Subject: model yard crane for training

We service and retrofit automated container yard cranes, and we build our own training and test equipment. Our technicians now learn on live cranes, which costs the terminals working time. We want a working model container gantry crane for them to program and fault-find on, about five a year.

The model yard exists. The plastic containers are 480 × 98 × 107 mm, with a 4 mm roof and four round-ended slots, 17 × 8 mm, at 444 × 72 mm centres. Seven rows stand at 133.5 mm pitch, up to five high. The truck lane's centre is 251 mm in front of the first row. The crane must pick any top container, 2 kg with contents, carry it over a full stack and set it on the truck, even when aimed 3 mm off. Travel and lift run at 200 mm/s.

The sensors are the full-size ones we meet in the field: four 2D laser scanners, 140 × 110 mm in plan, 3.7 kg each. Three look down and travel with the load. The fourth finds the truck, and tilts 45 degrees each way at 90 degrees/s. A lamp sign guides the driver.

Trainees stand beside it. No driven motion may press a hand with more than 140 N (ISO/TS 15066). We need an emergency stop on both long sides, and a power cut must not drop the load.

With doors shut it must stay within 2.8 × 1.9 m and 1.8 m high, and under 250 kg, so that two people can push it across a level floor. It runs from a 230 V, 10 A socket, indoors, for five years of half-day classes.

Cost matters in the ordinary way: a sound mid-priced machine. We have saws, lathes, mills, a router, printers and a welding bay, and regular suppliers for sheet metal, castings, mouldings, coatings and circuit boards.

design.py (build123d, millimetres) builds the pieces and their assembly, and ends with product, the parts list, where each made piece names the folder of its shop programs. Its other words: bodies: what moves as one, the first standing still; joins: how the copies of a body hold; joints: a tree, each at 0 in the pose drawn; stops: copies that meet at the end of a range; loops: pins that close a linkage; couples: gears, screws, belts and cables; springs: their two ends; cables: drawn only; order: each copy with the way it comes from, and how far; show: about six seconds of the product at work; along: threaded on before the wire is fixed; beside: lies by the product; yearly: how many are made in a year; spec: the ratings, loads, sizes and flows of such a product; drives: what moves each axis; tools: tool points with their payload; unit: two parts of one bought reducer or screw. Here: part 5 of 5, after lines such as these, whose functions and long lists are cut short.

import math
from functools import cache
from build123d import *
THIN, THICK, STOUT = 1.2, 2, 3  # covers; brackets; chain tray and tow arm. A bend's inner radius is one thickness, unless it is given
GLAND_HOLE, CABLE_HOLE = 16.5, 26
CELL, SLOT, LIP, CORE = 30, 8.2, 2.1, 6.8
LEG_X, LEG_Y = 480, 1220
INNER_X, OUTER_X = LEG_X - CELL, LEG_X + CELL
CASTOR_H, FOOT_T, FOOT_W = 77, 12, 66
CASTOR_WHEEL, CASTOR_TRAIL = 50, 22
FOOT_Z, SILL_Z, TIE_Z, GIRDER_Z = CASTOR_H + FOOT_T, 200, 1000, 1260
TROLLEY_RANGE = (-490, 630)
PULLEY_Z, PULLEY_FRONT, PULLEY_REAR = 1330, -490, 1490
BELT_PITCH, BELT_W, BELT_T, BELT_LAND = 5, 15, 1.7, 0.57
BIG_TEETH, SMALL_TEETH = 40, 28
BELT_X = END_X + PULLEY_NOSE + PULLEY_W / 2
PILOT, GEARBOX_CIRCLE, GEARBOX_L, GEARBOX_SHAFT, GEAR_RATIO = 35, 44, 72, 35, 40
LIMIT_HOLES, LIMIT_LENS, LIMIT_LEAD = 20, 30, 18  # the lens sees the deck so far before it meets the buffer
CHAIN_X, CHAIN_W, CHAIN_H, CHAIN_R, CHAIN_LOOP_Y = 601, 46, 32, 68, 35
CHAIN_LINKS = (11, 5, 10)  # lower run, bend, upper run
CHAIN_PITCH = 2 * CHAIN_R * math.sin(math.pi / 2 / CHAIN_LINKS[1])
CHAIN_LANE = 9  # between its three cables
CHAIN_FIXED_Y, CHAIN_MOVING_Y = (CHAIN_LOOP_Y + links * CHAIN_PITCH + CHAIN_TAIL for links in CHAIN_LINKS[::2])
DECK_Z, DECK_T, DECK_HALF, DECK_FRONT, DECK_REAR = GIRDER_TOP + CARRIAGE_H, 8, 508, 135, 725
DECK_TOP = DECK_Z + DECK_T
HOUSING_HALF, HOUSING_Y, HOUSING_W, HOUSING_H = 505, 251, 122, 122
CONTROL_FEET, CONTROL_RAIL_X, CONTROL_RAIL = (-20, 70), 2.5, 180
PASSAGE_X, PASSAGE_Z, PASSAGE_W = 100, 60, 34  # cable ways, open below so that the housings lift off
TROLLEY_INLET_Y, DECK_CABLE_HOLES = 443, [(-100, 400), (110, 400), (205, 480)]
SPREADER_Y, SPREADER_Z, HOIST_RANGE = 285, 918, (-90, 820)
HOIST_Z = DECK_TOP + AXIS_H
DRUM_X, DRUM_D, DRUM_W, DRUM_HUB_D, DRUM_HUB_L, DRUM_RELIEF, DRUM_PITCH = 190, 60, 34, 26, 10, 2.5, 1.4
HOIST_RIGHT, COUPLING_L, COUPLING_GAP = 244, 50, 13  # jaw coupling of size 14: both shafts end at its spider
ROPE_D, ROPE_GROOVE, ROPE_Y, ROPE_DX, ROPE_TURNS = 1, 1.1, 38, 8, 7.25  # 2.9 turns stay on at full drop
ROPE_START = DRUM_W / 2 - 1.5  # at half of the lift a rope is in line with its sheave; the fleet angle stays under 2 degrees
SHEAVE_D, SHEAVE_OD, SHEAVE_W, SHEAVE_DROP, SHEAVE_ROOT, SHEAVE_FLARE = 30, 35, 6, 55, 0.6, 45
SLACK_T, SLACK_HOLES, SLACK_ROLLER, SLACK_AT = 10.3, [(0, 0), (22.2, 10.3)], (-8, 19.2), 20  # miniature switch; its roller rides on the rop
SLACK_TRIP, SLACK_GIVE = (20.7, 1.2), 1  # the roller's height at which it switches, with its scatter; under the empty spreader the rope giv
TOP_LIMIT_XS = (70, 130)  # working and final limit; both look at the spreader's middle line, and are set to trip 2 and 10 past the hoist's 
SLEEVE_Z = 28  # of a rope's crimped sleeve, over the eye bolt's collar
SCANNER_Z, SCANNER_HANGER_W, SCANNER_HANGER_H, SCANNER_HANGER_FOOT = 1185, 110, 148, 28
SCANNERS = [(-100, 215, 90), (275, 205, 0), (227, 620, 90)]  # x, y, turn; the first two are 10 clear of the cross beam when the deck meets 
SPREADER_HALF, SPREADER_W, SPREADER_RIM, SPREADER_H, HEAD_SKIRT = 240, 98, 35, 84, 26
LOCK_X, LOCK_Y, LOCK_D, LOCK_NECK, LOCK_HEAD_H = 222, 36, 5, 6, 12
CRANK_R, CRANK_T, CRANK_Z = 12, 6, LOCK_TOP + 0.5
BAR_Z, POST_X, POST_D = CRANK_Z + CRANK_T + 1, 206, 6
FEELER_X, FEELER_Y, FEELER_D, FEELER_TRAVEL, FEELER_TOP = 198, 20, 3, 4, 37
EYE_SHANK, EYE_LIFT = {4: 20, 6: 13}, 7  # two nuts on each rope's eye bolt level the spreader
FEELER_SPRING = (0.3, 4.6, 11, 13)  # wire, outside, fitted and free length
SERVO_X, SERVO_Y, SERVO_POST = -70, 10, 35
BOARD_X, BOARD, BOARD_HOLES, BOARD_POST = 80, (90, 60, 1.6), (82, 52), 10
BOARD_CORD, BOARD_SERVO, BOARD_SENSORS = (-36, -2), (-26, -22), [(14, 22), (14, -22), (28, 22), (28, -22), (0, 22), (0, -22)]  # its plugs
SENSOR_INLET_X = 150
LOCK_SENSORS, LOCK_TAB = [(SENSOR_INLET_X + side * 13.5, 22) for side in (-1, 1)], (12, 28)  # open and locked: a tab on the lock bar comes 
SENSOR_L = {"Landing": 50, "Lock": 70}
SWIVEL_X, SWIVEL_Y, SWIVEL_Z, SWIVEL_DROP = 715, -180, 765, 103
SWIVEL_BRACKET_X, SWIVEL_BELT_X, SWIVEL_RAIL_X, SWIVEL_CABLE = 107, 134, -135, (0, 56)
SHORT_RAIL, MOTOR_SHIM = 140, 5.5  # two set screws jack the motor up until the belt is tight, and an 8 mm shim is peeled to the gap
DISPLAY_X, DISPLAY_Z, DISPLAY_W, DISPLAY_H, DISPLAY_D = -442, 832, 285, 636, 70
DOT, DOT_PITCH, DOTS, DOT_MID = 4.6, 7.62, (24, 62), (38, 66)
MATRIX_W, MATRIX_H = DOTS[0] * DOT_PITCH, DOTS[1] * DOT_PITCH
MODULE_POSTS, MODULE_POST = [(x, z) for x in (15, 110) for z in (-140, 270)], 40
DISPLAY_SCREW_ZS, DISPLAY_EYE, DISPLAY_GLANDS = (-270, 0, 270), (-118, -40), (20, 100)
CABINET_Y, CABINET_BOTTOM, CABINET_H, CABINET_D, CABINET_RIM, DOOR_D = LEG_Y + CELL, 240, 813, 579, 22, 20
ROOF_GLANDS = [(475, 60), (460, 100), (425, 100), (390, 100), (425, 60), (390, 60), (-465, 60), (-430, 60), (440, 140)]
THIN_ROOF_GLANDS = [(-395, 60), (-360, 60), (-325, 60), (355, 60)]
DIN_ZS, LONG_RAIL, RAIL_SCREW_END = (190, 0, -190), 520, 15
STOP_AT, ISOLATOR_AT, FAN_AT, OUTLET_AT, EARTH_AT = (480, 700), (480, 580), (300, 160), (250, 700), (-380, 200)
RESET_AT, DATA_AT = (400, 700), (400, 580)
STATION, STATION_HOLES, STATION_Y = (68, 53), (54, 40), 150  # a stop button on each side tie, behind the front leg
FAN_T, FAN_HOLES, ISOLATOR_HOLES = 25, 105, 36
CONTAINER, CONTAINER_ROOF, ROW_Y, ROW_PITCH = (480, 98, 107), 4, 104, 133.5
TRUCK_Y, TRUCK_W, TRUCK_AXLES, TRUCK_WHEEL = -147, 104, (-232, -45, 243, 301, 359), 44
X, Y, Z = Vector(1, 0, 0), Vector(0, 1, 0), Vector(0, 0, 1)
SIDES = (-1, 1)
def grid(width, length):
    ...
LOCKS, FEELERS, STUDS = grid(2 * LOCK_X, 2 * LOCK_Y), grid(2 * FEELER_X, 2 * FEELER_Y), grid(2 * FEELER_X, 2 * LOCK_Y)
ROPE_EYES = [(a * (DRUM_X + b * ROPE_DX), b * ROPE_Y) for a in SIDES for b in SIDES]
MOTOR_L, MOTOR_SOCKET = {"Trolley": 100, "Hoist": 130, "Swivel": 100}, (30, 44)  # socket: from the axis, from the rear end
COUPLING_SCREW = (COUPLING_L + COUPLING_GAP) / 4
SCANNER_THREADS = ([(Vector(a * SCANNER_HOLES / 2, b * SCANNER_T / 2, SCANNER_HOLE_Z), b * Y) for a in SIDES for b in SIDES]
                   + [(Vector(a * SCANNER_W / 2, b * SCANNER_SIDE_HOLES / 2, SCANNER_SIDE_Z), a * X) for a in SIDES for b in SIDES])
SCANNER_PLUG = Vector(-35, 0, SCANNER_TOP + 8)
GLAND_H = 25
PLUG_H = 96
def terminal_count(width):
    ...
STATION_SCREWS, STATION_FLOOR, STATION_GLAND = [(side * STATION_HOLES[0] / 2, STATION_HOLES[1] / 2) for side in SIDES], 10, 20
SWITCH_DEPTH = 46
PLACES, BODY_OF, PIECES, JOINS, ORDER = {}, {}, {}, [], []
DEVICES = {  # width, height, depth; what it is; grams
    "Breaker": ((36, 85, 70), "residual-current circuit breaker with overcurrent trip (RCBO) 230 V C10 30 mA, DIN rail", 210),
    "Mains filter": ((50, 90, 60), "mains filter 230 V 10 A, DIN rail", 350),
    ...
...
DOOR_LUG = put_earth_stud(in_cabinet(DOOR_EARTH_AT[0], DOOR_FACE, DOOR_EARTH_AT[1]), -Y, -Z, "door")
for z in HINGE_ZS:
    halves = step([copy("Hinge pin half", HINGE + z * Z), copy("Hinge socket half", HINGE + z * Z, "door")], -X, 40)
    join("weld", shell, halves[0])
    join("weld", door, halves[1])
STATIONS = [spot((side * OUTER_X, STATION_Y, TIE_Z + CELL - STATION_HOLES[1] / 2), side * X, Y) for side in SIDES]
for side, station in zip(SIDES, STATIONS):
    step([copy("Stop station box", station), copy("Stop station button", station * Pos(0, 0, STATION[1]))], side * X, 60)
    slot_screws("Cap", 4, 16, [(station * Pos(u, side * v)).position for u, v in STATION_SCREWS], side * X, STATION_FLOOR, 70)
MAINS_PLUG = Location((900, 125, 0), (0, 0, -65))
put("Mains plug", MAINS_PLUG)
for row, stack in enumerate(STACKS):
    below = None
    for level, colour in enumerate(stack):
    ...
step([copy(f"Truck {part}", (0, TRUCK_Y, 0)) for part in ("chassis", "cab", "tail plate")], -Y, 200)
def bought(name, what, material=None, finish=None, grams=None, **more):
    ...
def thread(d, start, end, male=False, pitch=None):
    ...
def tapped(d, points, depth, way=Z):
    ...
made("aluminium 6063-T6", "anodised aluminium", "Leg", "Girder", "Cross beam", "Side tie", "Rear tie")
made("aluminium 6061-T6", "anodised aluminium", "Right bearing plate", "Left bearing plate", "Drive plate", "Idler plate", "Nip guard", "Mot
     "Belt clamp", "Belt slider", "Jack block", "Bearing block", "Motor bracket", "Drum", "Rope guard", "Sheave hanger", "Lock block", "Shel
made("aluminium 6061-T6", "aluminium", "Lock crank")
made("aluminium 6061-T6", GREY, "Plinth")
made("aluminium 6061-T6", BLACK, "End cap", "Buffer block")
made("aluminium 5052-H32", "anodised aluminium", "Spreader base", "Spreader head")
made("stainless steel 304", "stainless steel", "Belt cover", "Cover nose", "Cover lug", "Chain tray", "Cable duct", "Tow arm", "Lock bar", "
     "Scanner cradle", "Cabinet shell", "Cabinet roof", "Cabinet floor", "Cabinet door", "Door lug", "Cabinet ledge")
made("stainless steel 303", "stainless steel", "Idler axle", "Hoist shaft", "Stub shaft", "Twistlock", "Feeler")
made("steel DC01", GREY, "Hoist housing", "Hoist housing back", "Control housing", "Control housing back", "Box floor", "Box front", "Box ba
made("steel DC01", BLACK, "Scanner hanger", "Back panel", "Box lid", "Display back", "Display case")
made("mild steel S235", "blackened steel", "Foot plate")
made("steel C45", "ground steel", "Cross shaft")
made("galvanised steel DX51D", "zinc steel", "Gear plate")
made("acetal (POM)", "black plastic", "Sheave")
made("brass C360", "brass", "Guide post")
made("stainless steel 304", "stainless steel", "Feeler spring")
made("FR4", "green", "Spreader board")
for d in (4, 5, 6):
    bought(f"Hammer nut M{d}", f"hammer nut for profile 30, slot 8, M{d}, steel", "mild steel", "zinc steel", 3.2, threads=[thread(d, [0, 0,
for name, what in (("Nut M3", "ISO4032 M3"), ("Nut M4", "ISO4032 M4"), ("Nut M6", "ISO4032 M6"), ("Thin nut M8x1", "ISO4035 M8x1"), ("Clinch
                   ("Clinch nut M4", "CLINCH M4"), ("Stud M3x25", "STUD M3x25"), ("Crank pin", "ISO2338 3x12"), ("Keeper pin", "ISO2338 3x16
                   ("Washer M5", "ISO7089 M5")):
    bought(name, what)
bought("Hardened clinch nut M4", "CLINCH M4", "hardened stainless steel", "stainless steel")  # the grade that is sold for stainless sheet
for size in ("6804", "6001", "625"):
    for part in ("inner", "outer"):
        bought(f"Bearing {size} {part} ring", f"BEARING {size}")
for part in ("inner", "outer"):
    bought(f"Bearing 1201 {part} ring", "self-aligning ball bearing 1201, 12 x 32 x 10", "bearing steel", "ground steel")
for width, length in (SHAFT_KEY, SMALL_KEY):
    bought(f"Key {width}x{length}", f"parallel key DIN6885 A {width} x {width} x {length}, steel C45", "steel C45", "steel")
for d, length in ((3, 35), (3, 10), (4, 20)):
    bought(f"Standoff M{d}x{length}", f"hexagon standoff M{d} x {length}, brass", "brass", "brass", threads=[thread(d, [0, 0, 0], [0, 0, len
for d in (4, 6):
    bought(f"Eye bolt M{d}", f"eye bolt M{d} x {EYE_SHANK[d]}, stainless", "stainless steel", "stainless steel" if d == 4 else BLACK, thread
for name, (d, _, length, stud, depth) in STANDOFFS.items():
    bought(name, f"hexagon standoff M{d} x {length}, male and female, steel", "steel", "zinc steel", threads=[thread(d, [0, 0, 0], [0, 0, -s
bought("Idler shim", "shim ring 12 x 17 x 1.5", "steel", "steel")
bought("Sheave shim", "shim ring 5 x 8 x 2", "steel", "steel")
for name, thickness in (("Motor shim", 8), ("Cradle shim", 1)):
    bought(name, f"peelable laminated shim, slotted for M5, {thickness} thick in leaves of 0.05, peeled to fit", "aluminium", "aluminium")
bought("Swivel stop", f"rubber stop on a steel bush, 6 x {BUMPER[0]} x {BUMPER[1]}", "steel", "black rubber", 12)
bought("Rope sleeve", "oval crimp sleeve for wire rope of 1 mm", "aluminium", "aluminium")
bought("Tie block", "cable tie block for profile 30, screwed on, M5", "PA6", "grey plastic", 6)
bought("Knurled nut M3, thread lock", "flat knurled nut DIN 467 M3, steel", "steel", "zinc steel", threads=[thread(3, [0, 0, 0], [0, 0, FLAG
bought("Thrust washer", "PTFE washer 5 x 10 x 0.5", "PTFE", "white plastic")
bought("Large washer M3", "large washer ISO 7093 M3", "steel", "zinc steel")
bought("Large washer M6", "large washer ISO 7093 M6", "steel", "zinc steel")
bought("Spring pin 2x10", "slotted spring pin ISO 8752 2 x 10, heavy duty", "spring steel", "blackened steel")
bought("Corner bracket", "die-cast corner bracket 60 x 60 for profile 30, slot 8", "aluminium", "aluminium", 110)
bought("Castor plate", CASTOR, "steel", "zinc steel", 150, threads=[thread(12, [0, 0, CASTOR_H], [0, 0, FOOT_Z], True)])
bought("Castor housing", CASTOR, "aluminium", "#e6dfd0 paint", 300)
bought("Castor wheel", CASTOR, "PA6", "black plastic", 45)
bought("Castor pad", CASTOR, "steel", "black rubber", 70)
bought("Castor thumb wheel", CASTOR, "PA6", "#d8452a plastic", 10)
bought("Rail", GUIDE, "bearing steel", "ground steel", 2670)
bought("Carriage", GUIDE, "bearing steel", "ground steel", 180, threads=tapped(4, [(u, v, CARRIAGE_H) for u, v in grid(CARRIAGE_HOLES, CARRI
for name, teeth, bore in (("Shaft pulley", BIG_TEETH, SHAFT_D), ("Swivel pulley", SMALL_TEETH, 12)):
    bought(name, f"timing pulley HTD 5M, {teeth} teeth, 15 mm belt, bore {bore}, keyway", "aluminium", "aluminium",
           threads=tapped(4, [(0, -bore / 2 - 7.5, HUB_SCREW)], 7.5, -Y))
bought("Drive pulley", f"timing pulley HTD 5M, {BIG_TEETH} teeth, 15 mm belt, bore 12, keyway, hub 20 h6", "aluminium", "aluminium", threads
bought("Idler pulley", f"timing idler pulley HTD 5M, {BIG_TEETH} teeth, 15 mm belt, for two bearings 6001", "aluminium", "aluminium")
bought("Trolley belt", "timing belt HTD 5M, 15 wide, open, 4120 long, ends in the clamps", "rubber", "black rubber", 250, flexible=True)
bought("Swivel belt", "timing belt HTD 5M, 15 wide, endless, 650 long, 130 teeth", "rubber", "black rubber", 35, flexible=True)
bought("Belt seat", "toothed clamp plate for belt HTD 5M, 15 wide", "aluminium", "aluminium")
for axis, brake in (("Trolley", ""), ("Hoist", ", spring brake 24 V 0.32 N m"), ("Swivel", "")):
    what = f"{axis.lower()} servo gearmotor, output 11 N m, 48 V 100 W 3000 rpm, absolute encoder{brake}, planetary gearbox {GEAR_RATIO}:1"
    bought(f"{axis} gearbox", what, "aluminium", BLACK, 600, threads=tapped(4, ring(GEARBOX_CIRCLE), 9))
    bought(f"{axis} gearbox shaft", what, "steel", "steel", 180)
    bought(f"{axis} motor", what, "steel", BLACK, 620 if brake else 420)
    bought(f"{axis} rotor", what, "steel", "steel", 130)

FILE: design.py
bought("Coupling", f"jaw coupling size 14, 30 x {COUPLING_L}, steel hubs, bores 12 with keyways, 12.5 N m, 25 N m peak", "steel", "steel", 170,
       threads=tapped(4, [(0, -15, side * COUPLING_SCREW) for side in SIDES], 9, -Y))
bought("Buffer", "rubber buffer 20 x 15, stud M6", "rubber", "black rubber", 12, threads=[thread(6, [0, 0, 0], [0, 0, -12], True)])
bought("Limit sensor", "photoelectric proximity sensor in a block housing, 24 V, PNP, opening, background suppression, range adjustable up to 300 mm", "PBT", "black plastic", 30)
for (use, length), reach, grams in zip(SENSOR_L.items(), (2, 3), (14, 18)):
    bought(f"{use} sensor", f"inductive sensor M8 x {length}, 24 V, PNP, {reach} mm", "brass", "nickel", grams, threads=[thread(8, [0, 0, 0], [0, 0, length], True, 1)])
SLACK = f"miniature switch with roller lever, 0.25 N, operating position {SLACK_TRIP[0]} within {SLACK_TRIP[1]}, 24 V 1 A"
bought("Slack-rope switch", SLACK, "PBT", "black plastic", 6)
bought("Slack-rope lever", SLACK, "stainless steel", "stainless steel", 1)
for name in ("Chain link", "Chain fixed end", "Chain moving end"):
    bought(name, f"drag chain 25 x 35, bend radius {CHAIN_R}, {len(LINKS)} links with end brackets", "PA6", "#232424 plastic", 16)
SCANNER = "2D laser scanner 190 degrees, 24 V 22 W, Ethernet"
bought("Scanner housing", SCANNER, "aluminium", "#9a9c98 paint", 1500)
bought("Scanner window", SCANNER, "PC", "#101412 plastic", 600)

bought("Scanner head", SCANNER, "aluminium", "#2a2c2c paint", 1600, threads=[t for p, way in SCANNER_THREADS for t in tapped(5, [p], 10, way)])
for name, cables in (("Cable gland", "6 to 10"), ("Thin cable gland", "3 to 5")):
    bought(name, f"cable gland M16, for cables of {cables} mm", "PA6", "black plastic", 8, threads=[thread(16, [0, 0, 0], [0, 0, -8], True, 1.5)])
for place, hole, wall in (("Shelf", CABLE_HOLE, THICK), ("Deck", CABLE_HOLE, DECK_T), ("Spreader", GLAND_HOLE, THICK)):
    bought(f"{place} grommet", f"cable grommet for a hole of {hole} in a wall of {wall}", "rubber", "black rubber")
bought("Edge strip", "push-on edge trim for sheet of 1 to 2, EPDM, cut to length", "rubber", "black rubber")
bought("Earth stud", "ISO7380 M6x16", finish="zinc steel")
bought("Earth lug", "crimped ring lug M6 for the earth wire, 2.5 mm2", "copper", "tin")
bought("Serrated lock washer", "serrated lock washer DIN 6798 A 6.4", "stainless steel", "stainless steel")
bought("Gland nut", "lock nut M16 x 1.5 for a cable gland", "PA6", "black plastic", 2, threads=[thread(16, [0, 0, 0], [0, 0, 5], False, 1.5)])
SERVO_NAME = "hobby servo standard 55 g, metal gears, 6 V, 1 N m, with potentiometer and aluminium horn"
bought("Lock servo", SERVO_NAME, "PA6", "black plastic", 54)
bought("Lock servo horn", SERVO_NAME, "aluminium", "aluminium", 4, threads=tapped(3, [(CRANK_R, 0, 16.6)], 4))
bought("Shank screw M3, thread lock", "slotted headless screw with shank ISO 2342 M3 x 12", "stainless steel", "stainless steel", threads=[thread(3, [0, 0, 4], [0, 0, 0], True)])
CONNECTOR = "heavy rectangular connector size 10, 10 poles 16 A, bulkhead housing and hood"
bought("Connector socket", CONNECTOR, "aluminium", "#8a8a90 paint", 160)
bought("Connector plug", CONNECTOR, "aluminium", "#8a8a90 paint", 230)
MATRIX = "LED dot matrix module 7.62 mm pitch with louvre and controller, 24 V 30 W"
bought("LED louvre", MATRIX, "PC", "#1b1c1d plastic", 70)
bought("LED module", MATRIX, "PC", "#8c8684 plastic", 830,
       threads=tapped(4, [(x - DOT_MID[0], z - DOT_MID[1]) for x, z in MODULE_POSTS], 10, -Z))
for name, length in (("Short DIN rail", SHORT_RAIL), ("Trolley DIN rail", CONTROL_RAIL), ("Long DIN rail", LONG_RAIL)):
    bought(name, f"top-hat rail 35 x 7.5, EN 60715, {length} long", "steel", "zinc steel")
for name, (_, what, grams) in DEVICES.items():
    bought(name, what, "PC", "#c4c6c4 plastic", grams)
STOP = "latching mushroom stop button for emergencies, 22 mm, two opening contacts 24 V 3 A"
bought("Emergency stop button", STOP, "PA6", "#c0281e plastic", 28, threads=[thread(22, [0, 0, 0], [0, 0, -14], True, 1.5)])
bought("Emergency stop contacts", STOP, "PA6", "black plastic", 32, threads=[thread(22, [0, 0, -THIN], [0, 0, -18], False, 1.5)])
STATION_NAME = "emergency stop station, latching mushroom in a box with gland, two opening contacts 24 V 3 A"
bought("Stop station box", STATION_NAME, "PC", "#e0b818 plastic", 150)
bought("Stop station button", STATION_NAME, "PA6", "#c0281e plastic", 28)
RESET = "flush push button for reset, 22 mm, one closing contact 24 V 3 A"
bought("Reset button", RESET, "PA6", "#2456a8 plastic", 18, threads=[thread(22, [0, 0, 0], [0, 0, -14], True, 1.5)])
bought("Reset contacts", RESET, "PA6", "black plastic", 22, threads=[thread(22, [0, 0, -THIN], [0, 0, -18], False, 1.5)])
bought("Data socket", "Ethernet panel socket M12, D-coded, with patch lead", "brass", "nickel", 20, threads=[thread(16, [0, 0, 0], [0, 0, -10], True, 1.5)])
ISOLATOR = "rotary isolator switch, 2 poles, 230 V 16 A, with earth terminal and terminal shrouds"
bought("Isolator handle", ISOLATOR, "PA6", "#c0281e plastic", 20)
bought("Isolator contacts", ISOLATOR, "PA6", "black plastic", 60, threads=tapped(4, [(u, v, -THIN) for u, v in grid(ISOLATOR_HOLES, ISOLATOR_HOLES)], 12))
bought("Mains plug", "moulded mains plug GB 1002, 250 V 10 A, with earth", "PVC", "black plastic", 40)
bought("Fan", "fan 120 x 25, 24 V 3 W", "PBT", "black plastic", 150)
for name in ("Hinge pin half", "Hinge socket half"):
    bought(name, "weld-on lift-off hinge 12 x 70 with leaves, stainless", "stainless steel 304", "stainless steel")
LOCK_NAME = "cam lock 19 x 22, cam 35, with key"
bought("Cam lock barrel", LOCK_NAME, "zinc", "chrome", 24, threads=[thread(19, [0, 0, 0], [0, 0, -22], True, 1)])
bought("Cam lock nut", LOCK_NAME, "steel", "zinc steel", 3, threads=[thread(19, [0, 0, 0], [0, 0, 3], False, 1)])
bought("Cam lock plug", LOCK_NAME, "zinc", "nickel", 28)
bought("Cam lock cam", LOCK_NAME, "steel", "zinc steel", 9)
for colour, paint in (("Blue", "#7fa6b3"), ("Red", "#a0304a"), ("Yellow", "#d0981e")):
    bought(f"{colour} container", "model container 1:25, two 20 ft boxes joined", "ABS", f"{paint} plastic", 550, prop=True)
for part, colour, grams in (("chassis", "#1a1c1b plastic", 700), ("cab", "#d2531c plastic", 300), ("tail plate", "white plastic", 30)):
    bought(f"Truck {part}", "model truck with skeleton trailer", "ABS", colour, grams, prop=True)


def hinge(name, on, at, axis, moves=None, **more):
    return {"name": name, "type": "hinge", "on": on, "moves": moves or name, "at": at, "axis": axis, **more}


def slide(name, on, at, axis, moves=None, **more):
    return {**hinge(name, on, at, axis, moves, **more), "type": "slide"}


ROPE_PER_DEGREE = math.pi * DRUM_D / 360
JOINTS = [
    slide("trolley", "frame", [0, SPREADER_Y, DECK_Z], Y, range=TROLLEY_RANGE),
    hinge("cross shaft", "frame", [0, PULLEY_FRONT, PULLEY_Z], X),
    hinge("drive pulley", "frame", [BELT_X, PULLEY_REAR, PULLEY_Z], X),
    hinge("idler", "frame", [-BELT_X, PULLEY_REAR, PULLEY_Z], X),
    hinge("trolley rotor", "frame", TROLLEY_MOTOR, X),
    *[hinge(link, on, at, -X, range=[-turn, 180 / CHAIN_LINKS[1] - turn], limp=True) for link, on, at, turn in zip(LINKS, ["frame", *LINKS], CHAIN_PIVOTS, CHAIN_TURNS)],
    {"name": "hoist", "type": "cord", "on": T, "moves": S, "at": CORD_GLAND - GLAND_H * Z, "axis": -Z, "range": HOIST_RANGE},
    hinge("drum", T, [0, HOUSING_Y, HOIST_Z], -X, range=[drop / ROPE_PER_DEGREE for drop in HOIST_RANGE]),
    hinge("hoist rotor", T, HOIST_MOTOR, -X),
    *[hinge(f"sheave {n}", T, centre, X) for n, centre in enumerate(SHEAVES, 1)],
    hinge("locks", S, SERVO, Z, "servo horn", range=[0, 90]),
    slide("lock bar", S, on_spreader(0, 0, BAR_Z), X),
    *[hinge(f"twistlock {n}", S, on_spreader(*p), Z) for n, p in enumerate(LOCKS, 1)],
    *[slide(f"feeler {n}", S, on_spreader(*p), Z, range=[0, FEELER_TRAVEL]) for n, p in enumerate(FEELERS, 1)],
    hinge("scanner swivel", "frame", PIVOT, X, "scanner", range=[-45, 45]),
    hinge("swivel pulley", "frame", SWIVEL_MOTOR + 30 * X, X),
    hinge("swivel rotor", "frame", SWIVEL_MOTOR, X),
    *[hinge(f"castor {n}", "frame", [x, y, CASTOR_H - 6], Z) for n, (x, y, _) in enumerate(CASTORS, 1)],
    *[hinge(f"wheel {n}", f"castor {n}", Vector(x, y, CASTOR_WHEEL / 2) + CASTOR_TRAIL * X.rotate(Axis.Z, turn), Y.rotate(Axis.Z, turn)) for n, (x, y, turn) in enumerate(CASTORS, 1)],
    hinge("door lock", "door", CAM_LOCK.position, Y, range=[0, 90], holds_by=["Cam lock plug-1", "Cam lock barrel-1"]),
    hinge("door", "frame", HINGE, Z, range=[0, 110], after={"door lock": 90}, holds_by="hand", lifts_off=True),
    slide("load", "frame", [0, ROW_Y + 3 * ROW_PITCH, 4 * CONTAINER[2]], Z, range=[0, 300], loose=True),
]


# ---- Cables
def cable(d, *runs, finish="black rubber", bend=None):
    """Each run is a body and corners of the cable's way; a corner is rounded from bend before it to bend after it."""
    corners = [(body, Vector(p)) for body, *run in runs for p in run]
    through = []
    for k, ((body, a), (next_body, b)) in enumerate(zip(corners, corners[1:])):
        way, length = (b - a).normalized(), (b - a).length
        first, last = k == 0, k == len(corners) - 2
        reach = min(bend or 4 * d, length if first or last else length / 2)
        start, end = a if first else a + reach * way, b if last else b - reach * way
        through += [[body, start, way], [next_body, end, way]][:2 if (end - start).length > 1 else 1]
    return {"d": d, "finish": finish, "through": through}


def rope(n):
    """Along its groove in the drum, round a sheave, to an eye on the spreader."""
    centre, (x, y) = SHEAVES[n], ROPE_EYES[n]
    side, r, eighths = math.copysign(1, y), (SHEAVE_D + ROPE_D) / 2, round(8 * ROPE_TURNS)
    out, middle = math.copysign(1, x) * side * X, Vector(math.copysign(DRUM_X, x), HOUSING_Y, HOIST_Z)
    turns = [[T, middle + (ROPE_START - k * DRUM_PITCH / 8) * out + (DRUM_D / 2 + 0.05) * Z.rotate(Axis.X, -45 * k), Y.rotate(Axis.X, -45 * k)] for k in range(eighths + 1)]
    lay = centre + side * r * Y.rotate(Axis.X, 20 * side)
    if side > 0:  # the rear ropes run over the slack-rope switches' rollers
        switch = PLACES["Slack-rope switch"][n // 2]
        turns.append([T, (switch * Pos(*SLACK_ROLLER) * Pos(0, ROPE_D / 2)).position + (centre.X - switch.position.X) * X, -switch.x_axis.direction])
    return {"d": ROPE_D, "finish": "stainless steel", "through": [
        *turns, [T, lay, (lay - turns[-1][1]).normalized()], [T, centre + side * r * Y, -Z],
        *[[S, on_spreader(x, y, SPREADER_H + EYE_LIFT + z), -Z] for z in (SLEEVE_Z + 8, 24)]]}


def terminal(device, n, side, reach):
    """The last two corners of a lead: reach above the rail's foot, and on the nth terminal of the device's upper or lower shoulder."""
    piece, number = device.rsplit("-", 1)
    width, height, depth = DEVICES[piece][0]
    place = PLACES[piece][int(number) - 1] * Pos((n - (terminal_count(width) - 1) / 2) * 9, side * 0.4 * height)
    return [(place * Pos(0, 0, z)).position for z in (reach, 0.7 * depth)]


def through_roof(gland, depth):
    """From over a gland, down, and along under the roof."""
    x, y = (ROOF_GLANDS + THIN_ROOF_GLANDS)[gland]
    return [in_cabinet(x, y, CABINET_H + 75), in_cabinet(x, y, CABINET_H - 55), in_cabinet(x, depth, CABINET_H - 55)]


def into_cabinet(gland, device, n, side):
    reach = 160 + 11 * gland
    return [*through_roof(gland, GEAR_FACE + reach), *terminal(device, n, side, reach)]


def into_motor(axis, reach):
    out, along = MOTOR_SOCKET
    return [(PLACES[f"{axis} motor"][0] * Pos(0, -r, along - GEARBOX_L - MOTOR_L[axis])).position for r in (out + reach, out)]


def into_board(plug, z=52):
    return [on_spreader(BOARD_X + plug[0], -plug[1], height) for height in (z, CEILING - BOARD_POST - BOARD[2])]

def coiled_cord():
    """Its lower turns lie close on the spreader; the upper ones are drawn apart."""
    radius, heights, mouth = 32, [SPREADER_H + 10 + 5.5 * k / 4 for k in range(36)], CORD_GLAND - GLAND_H * Z
    for pitch in (12, 24, 36, 42, 42, 42):
        heights += [heights[-1] + pitch * k / 4 for k in range(1, 5)]
    turns = [[S if k < 44 else T, on_spreader(0, 0, z) + radius * X.rotate(Axis.Z, 90 * k),
              (Y.rotate(Axis.Z, 90 * k) + Z * (z - heights[max(k - 1, 0)]) / (radius * math.pi / 2)).normalized()] for k, z in enumerate(heights)]
    below = cable(5, (S, *into_board(BOARD_CORD)[::-1], on_spreader(0, 0, 52), on_spreader(0, 0, SPREADER_H + GLAND_H)))
    above = cable(5, (T, mouth, mouth + (GLAND_H + DECK_T + PASSAGE_Z) * Z, (PASSAGE_X - 7, SPREADER_Y, PASSAGE), (PASSAGE_X - 7, 350, PASSAGE), *terminal("Trolley terminal strip-1", 4, -1, 90)))
    return {"d": 5, "finish": "#e0481c plastic", "through": [*below["through"], [S, on_spreader(10, -22, SPREADER_H + GLAND_H + 8), Vector(1, -1, -0.6).normalized()], *turns, *above["through"]]}


def through_chain(lane, gland, device, n, *on_trolley):
    """From the cabinet along the tray, through the drag chain and into the control housing; lane is -1, 0 or 1."""
    aside = CHAIN_LANE * lane
    x, y = CHAIN_X + aside, TROLLEY_INLET_Y + aside
    d = 8 if lane > 0 else 9
    fixed = cable(d, ("frame", *into_cabinet(gland, device, n, 1)[::-1], (500 + 14 * lane, 1385, 1185), (x - 20, 1440, GIRDER_Z + d / 2), (x, 1385, GIRDER_Z + d / 2),
                      (x, CHAIN_FIXED_Y + 110, GIRDER_Z + d / 2), (x, CHAIN_FIXED_Y + 40, CHAIN_PIVOTS[0].Z), (x, CHAIN_FIXED_Y, CHAIN_PIVOTS[0].Z)))
    moving = cable(d, (T, (x, CHAIN_MOVING_Y, CHAIN_PIVOTS[-1].Z), (x, 555 + aside, PASSAGE), (480, 555 + aside, PASSAGE), (330, y, PASSAGE), *on_trolley))
    links = [[link, (a + b) / 2 + aside * X, (b - a).normalized()] for link, a, b in zip(LINKS, CHAIN_PIVOTS, CHAIN_PIVOTS[1:])]
    return {**fixed, "through": [*fixed["through"], *links, *moving["through"]]}


def scanner_lead(n, way, side, device):
    """From a scanner under the deck, up through a hole, to the device: data on one side, power on the other."""
    x, y, turn = SCANNERS[n]
    plug, aside = (Location((x, y, SCANNER_Z), (0, 0, turn)) * Pos(SCANNER_PLUG)).position, 3.2 * side * (X + Y)
    hole, reach = Vector(*DECK_CABLE_HOLES[n], plug.Z) + aside, 110 + 8 * n + 12 * side
    turn_in = [(hole.X, plug.Y + aside.Y, plug.Z)] if way.X else []
    return cable(6, (T, plug + aside + (7.3 - aside.dot(way)) * way, *turn_in, hole, (hole.X, hole.Y, DECK_TOP + reach), *terminal(device, n, -1, reach)))


def swivel_lead(n, device, port, *loop):
    """From a plug on the swivel box, behind the back panel and along the side tie to the cabinet."""
    tip, z = (SOCKETS[n] * Pos(0, 0, PLUG_H)).position, TIE_Z + 1.5 * CELL + 5
    return cable(10, ("frame", tip, tip + 22 * X, *loop, (900, 12 - 12 * n, 850), (600, 12 - 12 * n, 1000), (540, 70 + 14 * n, z + 6), (467 + 12 * n, 120, z), (467 + 12 * n, 1060, z),
                      (380 + 12 * n, 1130, z + 10), (385 + 30 * n, 1215, z + 80), *into_cabinet(5 - n, device, port, 1)), bend=70)


def display_lead(n, device, port):
    """From the lamp module, round the leg and along the outside of the left tie."""
    x, bottom, z = DISPLAY_X + DISPLAY_GLANDS[n], DISPLAY_Z - DISPLAY_H / 2, TIE_Z - 42 + 8 * n
    y, up = -CELL + DISPLAY_EYE[1], -LEG_X + 8 * n
    return cable(6, ("frame", (x, y - 15, DISPLAY_Z + DOT_MID[1] - MATRIX_H / 2 - 2), (x, y - 15, bottom + 100), (x, y, bottom + 50), (x, y, bottom - 75), (up + 40, -20, bottom - 65), (up + 40, 50, bottom - 60),
                     (up, CELL + 4, bottom + 20), (up, CELL + 4, 820), (-OUTER_X - 4, 60, 870), (-OUTER_X - 4, 60 + 8 * n, z), (-OUTER_X - 4, 1150, z), (-OUTER_X - 4, 1260, 1120 + 8 * n),
                     *into_cabinet(6 + n, device, port, 1)))


def limit_lead(n):
    start, way = (PLACES["Limit sensor"][n] * Pos(-17, 0, 5)).position, -PLACES["Limit sensor"][n].x_axis.direction
    side, z = Vector(-OUTER_X - 3 - 5 * n, start.Y + 32 * way.Y, start.Z), GIRDER_Z + 12 - 6 * n
    return cable(4, ("frame", start, start + 32 * way, side - 8 * X, (side.X, side.Y, z), (side.X, 1325, z), (side.X, 1325, 1200), *into_cabinet(len(ROOF_GLANDS) + n, "Servo drive-2", 3 + n, 1)))


def station_lead(n):
    """Along the outside of a side tie."""
    start, side = (STATIONS[n] * Pos(STATION[0] / 2 + STATION_GLAND, 0, 14)).position, SIDES[n]
    x = side * (OUTER_X + 3)
    return cable(5, ("frame", start, start + 30 * Y, (x, start.Y + 90, start.Z), (x, 1130, start.Z), (x, 1260, 1140), *into_cabinet(len(ROOF_GLANDS) + 2 + n, "Safety relay-1", 1 + n, 1)))


def top_limit_lead(n):
    x, y, z = TOP_LIMIT_XS[n], SPREADER_Y - LIMIT_LENS - 17, DECK_Z - 52
    hole = Vector(*DECK_CABLE_HOLES[1], z) + SIDES[n] * Vector(5.5, -5.5)
    return cable(4, (T, (x, y, DECK_Z - 5), (x, y - 20, DECK_Z - 5), (x, y - 20, z), (hole.X, y + 20, z), hole, (hole.X, hole.Y, DECK_TOP + 150 + 8 * n),
                     *terminal("Trolley terminal strip-1", 3, SIDES[n], 150 + 8 * n)))


def slack_lead(n):
    start, end = ((PLACES["Slack-rope switch"][n] * Pos(11, v)).position for v in (-2.8, -18))
    x, z = SIDES[n] * (DRUM_X + 23), DECK_Z - 48
    hole = Vector(*DECK_CABLE_HOLES[2 * n], z) + Vector(-5.5, 5.5)
    return cable(3, (T, start, end, (x, end.Y, z), (x, 370, z), hole, (hole.X, hole.Y, DECK_TOP + 166), *terminal("Trolley terminal strip-1", 2, SIDES[n], 166)))


def landing_lead(n):
    (x, y), top = FEELERS[n], FEELER_TOP + FEELER_TRAVEL + 55
    inlet, z = (math.copysign(SENSOR_INLET_X, x), y / 8), 48 + y / 8
    past_servo = [on_spreader(-125, -25, z), on_spreader(30, -25, z)] if x < 0 else []
    return cable(3, (S, on_spreader(x, y, top), on_spreader(x, y, top + 13), on_spreader(*inlet, top + 13), on_spreader(*inlet, z), *past_servo, *into_board(BOARD_SENSORS[n], z)))


def lock_lead(n):
    (x, y), top, aside = LOCK_SENSORS[n], BAR_Z + THICK + SENSOR_L["Lock"] + 5, 3.8 * SIDES[n]
    inlet, z = (SENSOR_INLET_X + aside, 0), 41 + 2 * SIDES[n]
    return cable(3, (S, on_spreader(x, y, top), on_spreader(x, y, top + 13), on_spreader(*inlet, top + 13), on_spreader(*inlet, z), *into_board(BOARD_SENSORS[len(FEELERS) + n], z)))


def on_side_wall(at, depth):
    """The last corners of a lead that ends on a switch or the fan."""
    return [in_cabinet(THIN - OUTER_X + depth + more, *at) for more in (40, 0)]


PATCHES = [  # in the cabinet: diameter, colour, and the terminals at each end
    (6, "black", ("Breaker-1", 1, -1), ("Mains filter-1", 1, -1)), (6, "black", ("Mains filter-1", 0, 1), ("Drive supply-1", 1, 1)),
    (6, "black", ("Mains filter-1", 3, 1), ("Logic supply-1", 1, 1)),
    # 48 V, through both contactors
    (6, "red", ("Drive supply-1", 6, -1), ("Contactor-1", 0, 1)), (6, "red", ("Contactor-1", 0, -1), ("Contactor-2", 0, 1)),
    (6, "red", ("Contactor-2", 0, -1), ("Terminal strip-1", 8, 1)),
    (6, "red", ("Terminal strip-1", 9, 1), ("Servo drive-2", 0, -1)), (6, "red", ("Terminal strip-1", 10, 1), ("Servo drive-3", 0, -1)),
    (6, "red", ("Terminal strip-1", 10, -1), ("Brake chopper-1", 0, -1)),
    # 24 V, always on
    (6, "blue", ("Logic supply-1", 3, -1), ("Terminal strip-1", 14, -1)), (4, "blue", ("Terminal strip-1", 16, -1), ("Controller-1", 1, -1)),
    (4, "blue", ("Terminal strip-1", 18, -1), ("Cabinet switch-1", 0, -1)), (4, "blue", ("Terminal strip-1", 20, -1), ("Safety relay-1", 0, -1)),
    (4, "blue", ("Terminal strip-1", 15, 1), ("Servo drive-2", 1, -1)), (4, "blue", ("Terminal strip-1", 17, 1), ("Servo drive-3", 1, -1)),
    # 24 V, through both contactors: the hoist's brake and the spreader
    (4, "blue", ("Terminal strip-1", 19, 1), ("Contactor-1", 1, 1)), (4, "blue", ("Contactor-1", 1, -1), ("Contactor-2", 1, 1)),
    (4, "blue", ("Contactor-2", 1, -1), ("Terminal strip-1", 11, 1)), (4, "blue", ("Terminal strip-1", 11, -1), ("Servo drive-3", 2, -1)),
    # Safety circuit: both coils, the mirror contacts in series back to the relay, its message to the controller, and the hoist's final limit
    (4, "white", ("Safety relay-1", 0, 1), ("Contactor-1", 3, 1)), (4, "white", ("Safety relay-1", 0, 1), ("Contactor-2", 3, 1)),
    (4, "white", ("Contactor-1", 3, -1), ("Contactor-2", 2, -1)), (4, "white", ("Contactor-2", 3, -1), ("Safety relay-1", 1, -1)),
    (4, "white", ("Safety relay-1", 2, -1), ("Controller-1", 10, 1)), (4, "white", ("Terminal strip-1", 13, 1), ("Safety relay-1", 3, -1)),
    # The hoist's working limit and slack-rope switches, and data
    (4, "white", ("Terminal strip-1", 13, -1), ("Servo drive-3", 3, -1)),
    (5, "grey", ("Controller-1", 12, -1), ("Cabinet switch-1", 2, -1)), (5, "grey", ("Controller-1", 3, -1), ("Servo drive-2", 4, -1)),
    (5, "grey", ("Controller-1", 5, -1), ("Servo drive-3", 4, -1)),
    # The trolley's brake relay: its motor's three phases, and the coil on the switched 24 V
    (6, "black", ("Servo drive-2", 2, 1), ("Brake relay-1", 0, 1)), (4, "blue", ("Terminal strip-1", 11, -1), ("Brake relay-1", 0, -1)),
]
TROLLEY_PATCHES = [  # in the control housing
    ("white", ("Trolley terminal strip-1", 0, 1), ("Remote module-1", 4, 1)), ("blue", ("Trolley terminal strip-1", 1, 1), ("Remote module-1", 3, 1)),
    ("grey", ("Ethernet switch-1", 1, 1), ("Remote module-1", 0, 1)), ("blue", ("Trolley terminal strip-1", 2, 1), ("Ethernet switch-1", 0, 1)),
]
# Supply rails, and what each cable carries; every cable holds both leads of its load:
#   230 V 10 A  mains plug > isolator (shrouded) > breaker (10 A, 30 mA) > filter > both supplies; the earth core goes on to the earth terminals and the studs of cabinet and door.
#   48 V 10 A   drive supply > both contactors in series > three servo drives (10 A peak; a motor takes 2.7 A rated, 5.4 A peak).
#               Servo drive 2 > trolley motor, drive 3 > drag chain > hoist motor, drive 1 in the swivel box > swivel motor;
#               each motor cable has four cores of 1 mm2 and the encoder's screened pairs, and the hoist's a pair of 0.5 mm2 for the brake as well.
#               The brake chopper lies on the drives' side of the contactors, and takes what the hoist feeds back as it lowers.
#   24 V 10 A   logic supply > fuse terminals > controller, cabinet's switch, safety relay, the three drives' logic, fan, display (1.3 A), the trolley's two limit sensors,
#               and by the drag chain's control cable (twelve cores, 4 A) > trolley terminal strip > three scanners (0.9 A each), switch, remote module and both top limits.
#   24 V 2 A    switched: logic supply > both contactors > drive 3's brake output > hoist brake (0.3 A), > brake relay's coil (0.1 A), and > control cable > coiled cord > spreader board.
#   6 V 3 A     step-down converter on the spreader board > lock servo. The board reads the four landing sensors and passes on the two lock sensors;
#               the cord's six cores are 24 V, 0 V, LOCK, and LANDED, LOCKED and OPEN, which source 24 V into the remote module. The hoist lifts only on LOCKED or OPEN.
# Stop circuit: three mushrooms in series, and the hoist's final limit, open the safety relay; it drops both contactors, so all four drives are dead, the spring brake closes and the brake relay shorts the trolley motor through its resistors.
#   It picks up again only when the reset button is pressed and both mirror contacts are closed, and it reports to the controller, which then waits for a new order.
# The drives' current limits are set to 140 N at the trolley, 4 N m at the drum (133 N; one rope breaks at 560 N) and 3.5 N m at the swivel.
# The trainee's computer plugs into the data socket on the cabinet's side.
EARTH, MAINS_AT = "#9acd32 plastic", (ISOLATOR_AT[0] - 10, ISOLATOR_AT[1] + 10)
CABLES = [
    *[rope(n) for n in range(len(SHEAVES))],
    coiled_cord(),
    cable(9, ("frame", (MAINS_PLUG * Pos(-30, 0, 12)).position, (846, 247, 4.5), (795, 361, 4.5), (796, 480, 4.5), (775, 643, 4.5), (715, 890, 4.5), (622, 982, 4.5), (556, 1050, 4.5),
              (540, 1120, 50), (545, 1225, 230), (563, 1290, 424), (588, 1300, 630), (599, 1300, 777), (584, 1300, 942), (550, 1305, 1090), (510, 1310, 1135),
              *through_roof(0, MAINS_AT[0]), in_cabinet(-350, MAINS_AT[0], CABINET_H - 55), in_cabinet(-350, *MAINS_AT), on_side_wall(MAINS_AT, SWITCH_DEPTH)[-1]), bend=60),
    cable(8, ("frame", *into_motor("Trolley", 22)[::-1], (623, 1480, 1252), (530, 1440, 1210), (450, 1350, 1155), *into_cabinet(1, "Servo drive-2", 1, 1)), bend=50),

    through_chain(-1, 3, "Servo drive-3", 1, (PASSAGE_X + 70, TROLLEY_INLET_Y - CHAIN_LANE, PASSAGE), (PASSAGE_X + 70, 360, PASSAGE), (PASSAGE_X + 5, 360, PASSAGE),
                  (PASSAGE_X + 5, 285, PASSAGE), (150, 285, DECK_TOP + 108), (330, 285, DECK_TOP + 108), *into_motor("Hoist", 30)),
    through_chain(0, 2, "Terminal strip-1", 12, (180, TROLLEY_INLET_Y, PASSAGE), (130, TROLLEY_INLET_Y, DECK_TOP + 95), *terminal("Trolley terminal strip-1", 4, 1, 95)),
    through_chain(1, 8, "Cabinet switch-1", 0, (190, TROLLEY_INLET_Y + CHAIN_LANE, PASSAGE), (130, TROLLEY_INLET_Y + 20, DECK_TOP + 135), *terminal("Ethernet switch-1", 2, 1, 135)),
    *[scanner_lead(n, way, side, device) for n, way in enumerate((Y, -X, -Y)) for side, device in ((1, "Ethernet switch-1"), (-1, "Trolley terminal strip-1"))],
    *[cable(4, (T, *terminal(*start, 88 + 8 * k)[::-1], *terminal(*end, 88 + 8 * k)), finish=f"{colour} plastic") for k, (colour, start, end) in enumerate(TROLLEY_PATCHES)],
    *[lead(n) for lead in (top_limit_lead, slack_lead, lock_lead) for n in range(2)],
    *[landing_lead(n) for n in range(len(FEELERS))],
    cable(3, (S, SERVO + Vector(10.1, 0, 20), SERVO + Vector(30, 0, 20), on_spreader(-15, 22, 54), *into_board(BOARD_SERVO, 54))),
    swivel_lead(0, "Terminal strip-1", 7, (1062, -140, 960), (1075, -100, 835), (1035, -30, 792), (985, 12, 805)),
    swivel_lead(1, "Cabinet switch-1", 1, (1085, -95, 960), (1092, -70, 845), (1030, -15, 795), (985, 0, 820)),
    cable(6, ("frame", SOCKETS[0].position, SOCKETS[0].position - 40 * X, (860, -120, 1048), (680, -120, 1048), *terminal("Servo drive-1", 2, -1, 81))),
    cable(6, ("frame", *terminal("Servo drive-1", 0, -1, 81)[::-1], (640, -245, 1045), *into_motor("Swivel", 40))),
    cable(6, ("frame", SOCKETS[1].position, SOCKETS[1].position - 60 * X, SHELF + Vector(*SWIVEL_CABLE, 64), SHELF + Vector(*SWIVEL_CABLE, -45),
              SHELF + Vector(70, 45, -55), SHELF + Vector(75, 0, -75)),  # a slack loop for the swivel
          ("scanner", *[PIVOT + SCANNER_PLUG + (more - SWIVEL_DROP) * Z for more in (60, 5)])),
    cable(5, ("frame", SOCKETS[1].position + 15 * Z, SOCKETS[1].position + Vector(-40, 0, 15), (850, -100, 1040), (680, -100, 1040), *terminal("Servo drive-1", 1, -1, 73)), finish="grey plastic"),
    display_lead(0, "Terminal strip-1", 22),
    display_lead(1, "Cabinet switch-1", 2),
    *[lead(n) for lead in (limit_lead, station_lead) for n in range(2)],
    *[cable(d, ("frame", *terminal(*start, 150 + 6 * k)[::-1], *terminal(*end, 150 + 6 * k)), finish=f"{colour} plastic") for k, (d, colour, start, end) in enumerate(PATCHES)],
    *[cable(d, ("frame", *on_side_wall(at, depth)[::-1], *terminal(*end, at[0] - GEAR_FACE))) for d, at, depth, end in (
        (6, (ISOLATOR_AT[0] + 10, ISOLATOR_AT[1]), SWITCH_DEPTH, ("Breaker-1", 1, 1)), (5, STOP_AT, SWITCH_DEPTH, ("Safety relay-1", 3, 1)),
        (4, RESET_AT, SWITCH_DEPTH, ("Contactor-1", 2, -1)), (5, DATA_AT, 10 - THIN, ("Cabinet switch-1", 4, 1)), (3, (FAN_AT[0] + 52, FAN_AT[1] + 40), 25, ("Terminal strip-1", 24, -1)))],
    cable(3, ("frame", *on_side_wall((MAINS_AT[0], MAINS_AT[1] - 20), SWITCH_DEPTH)[::-1], *terminal("Terminal strip-1", 1, -1, MAINS_AT[0] - GEAR_FACE)), finish=EARTH),
    cable(3, ("frame", *[(EARTH_LUG * Pos(x, 0, z)).position for x, z in ((18, 2.3), (40, 2.3), (40, GEAR_FACE + 80 - THIN - 5.9))], *terminal("Terminal strip-1", 2, -1, 80)), finish=EARTH),
    cable(3, ("door", *[(DOOR_LUG * Pos(x, 0, z)).position for x, z in ((18, 2.3), (50, 2.3), (90, 20))]),  # it hangs in a long bow, so that the door opens
          ("frame", in_cabinet(-390, 530, 70), in_cabinet(-330, 400, 70), *terminal("Terminal strip-1", 3, -1, 300)), finish=EARTH),
]

TO_STACK, TO_TRUCK, TO_LOAD = ROW_Y + 3 * ROW_PITCH - SPREADER_Y, TRUCK_Y - SPREADER_Y, SPREADER_Z - 5 * CONTAINER[2]


def trolley_at(y):
    """The trolley's place and the drag chain's angles that go with it: the bend rolls on, the upper run tilts a little."""
    lying, tilt = CHAIN_LINKS[0], 0
    for _ in range(20):
        turns = chain_turns(lying)
        last = max(k for k, turn in enumerate(turns) if turn > 10)
        turns[last] -= tilt
        miss = chain_pivots(turns)[-1] - CHAIN_PIVOTS[-1] - y * Y
        lying += miss.Y / CHAIN_PITCH / 2
        tilt -= math.degrees(miss.Z / CHAIN_PITCH / (len(turns) - last))
    return {"trolley": y, **{link: turn - drawn for link, turn, drawn in zip(LINKS, turns, CHAIN_TURNS)}}


def travel(start, end, seconds):
    count = round(abs(end - start) / 12)
    return [{"move": trolley_at(start + (end - start) * k / count), "seconds": seconds / count, "steady": True} for k in range(1, count + 1)]


def lower(drop, seconds, pressed=0, **more):
    sheaves = {f"sheave {n}": math.copysign(1, SPREADER_Y - centre.Y) * math.degrees(2 * drop / SHEAVE_D) for n, centre in enumerate(SHEAVES, 1)}
    feelers = {f"feeler {n}": pressed for n in range(1, len(FEELERS) + 1)}
    return {"move": {"drum": drop / ROPE_PER_DEGREE, **sheaves, **feelers, **more}, "seconds": seconds}


LOCK_PLAY = LOCK_NECK - CONTAINER_ROOF  # a hanging container is so much lower: the landing sensors let go, and the locks may not turn
HANGING = FEELER_TRAVEL - LOCK_PLAY
SHOW = [
    *travel(0, TO_STACK, 0.7),
    lower(TO_LOAD - FEELER_TRAVEL, 0.9, **{"scanner swivel": 40}),
    lower(TO_LOAD, 0.15, FEELER_TRAVEL),
    {"move": {"locks": 90}, "seconds": 0.3},
    lower(TO_LOAD - LOCK_PLAY, 0.1, HANGING),
    lower(TO_LOAD - LOCK_PLAY - 300, 0.8, HANGING, load=300),
    lower(TO_LOAD - LOCK_PLAY, 0.8, HANGING, load=0),
    lower(TO_LOAD, 0.1, FEELER_TRAVEL),
    {"move": {"locks": 0}, "seconds": 0.3},
    lower(TO_LOAD - FEELER_TRAVEL, 0.15),
    lower(0, 0.8, **{"scanner swivel": -40}),
    *travel(TO_STACK, TO_TRUCK, 1.4),
    lower(650, 1, **{"scanner swivel": 0}),
]

for steps in [ORDER, *(g["steps"] for g in ORDER if "steps" in g)]:
    steps[:] = [s for s in steps if s.get("put") != []]

product = {
    "name": "Model container gantry crane, training robot workstation",
    "yearly": 5,
    "pieces": PIECES,
    "bodies": {body: [name for name, on in BODY_OF.items() if on == body] for body in dict.fromkeys(BODY_OF.values())},
    "joins": JOINS,
    "joints": JOINTS,
    "stops": [{"joint": f"feeler {n}", "at": at, "between": [f"Feeler-{n}", other]}
              for n in range(1, 5) for at, other in ((0, "Spreader base-1"), (FEELER_TRAVEL, f"Lock block-{(n + 1) // 2}"))],
    "loops": [{"between": [LINKS[-1], T], "at": CHAIN_PIVOTS[-1], "axis": X},
              *[{"between": ["lock bar", body], "type": "slot", "at": on_spreader(x, y, BAR_Z) + CRANK_R * crank_way(y), "axis": Z, "along": Y}
                for body, (x, y) in [("servo horn", (SERVO_X, SERVO_Y)), *[(f"twistlock {n}", p) for n, p in enumerate(LOCKS, 1)]]]],
    "couples": [
        {"follows": "drive pulley", "drive": "trolley", "between": ["Drive pulley-1", "Belt seat-2"], "belt": "Trolley belt-2", "ratio": -360 / BIG_TEETH / BELT_PITCH},
        {"follows": "cross shaft", "drive": "drive pulley", "between": ["Shaft pulley-2", "Drive pulley-1"], "belt": "Trolley belt-2"},
        {"follows": "idler", "drive": "cross shaft", "between": ["Idler pulley-1", "Shaft pulley-1"], "belt": "Trolley belt-1"},
        {"follows": "trolley rotor", "drive": "drive pulley", "ratio": GEAR_RATIO, "between": ["Trolley rotor-1", "Trolley gearbox shaft-1"], "unit": True},
        {"follows": "hoist", "drive": "drum", "ratio": ROPE_PER_DEGREE, "drum": "Drum-1"},
        {"follows": "hoist rotor", "drive": "drum", "ratio": GEAR_RATIO, "between": ["Hoist rotor-1", "Hoist gearbox shaft-1"], "unit": True},
        {"follows": "swivel pulley", "drive": "scanner swivel", "between": ["Swivel pulley-1", "Swivel pulley-2"], "belt": "Swivel belt-1"},
        {"follows": "swivel rotor", "drive": "swivel pulley", "ratio": GEAR_RATIO, "between": ["Swivel rotor-1", "Swivel gearbox shaft-1"], "unit": True},
    ],
    "springs": [{"copy": f"Feeler spring-{n}", "from": [f"feeler {n}", on_spreader(*p, THICK + 2)], "to": [S, on_spreader(*p, THICK + 2 + FEELER_SPRING[2])]}
                for n, p in enumerate(FEELERS, 1)],
    "drives": [
        {"joint": "trolley", "by": ["Trolley motor-1", "Trolley rotor-1"], "rated": 300, "peak": 600, "speed": 200},
        {"joint": "drum", "by": ["Hoist motor-1", "Hoist rotor-1"], "rated": 9.6, "peak": 19, "speed": 380, "brake": True},
        {"joint": "locks", "by": ["Lock servo-1", "Lock servo horn-1"], "rated": 0.33, "peak": 1, "speed": 300},
        {"joint": "scanner swivel", "by": ["Swivel motor-1", "Swivel rotor-1"], "rated": 9, "peak": 18, "speed": 90},
    ],
    "tools": [{"on": "Spreader base-1", "at": on_spreader(0, 0), "payload_kg": 2}],
    "cables": CABLES,
    "order": ORDER,
    "show": SHOW,
    "beside": [name for name in BODY_OF if "container" in name or "Truck" in name],
    "spec": {"grams": 200000, "volts": 230, "watts": 500},
}
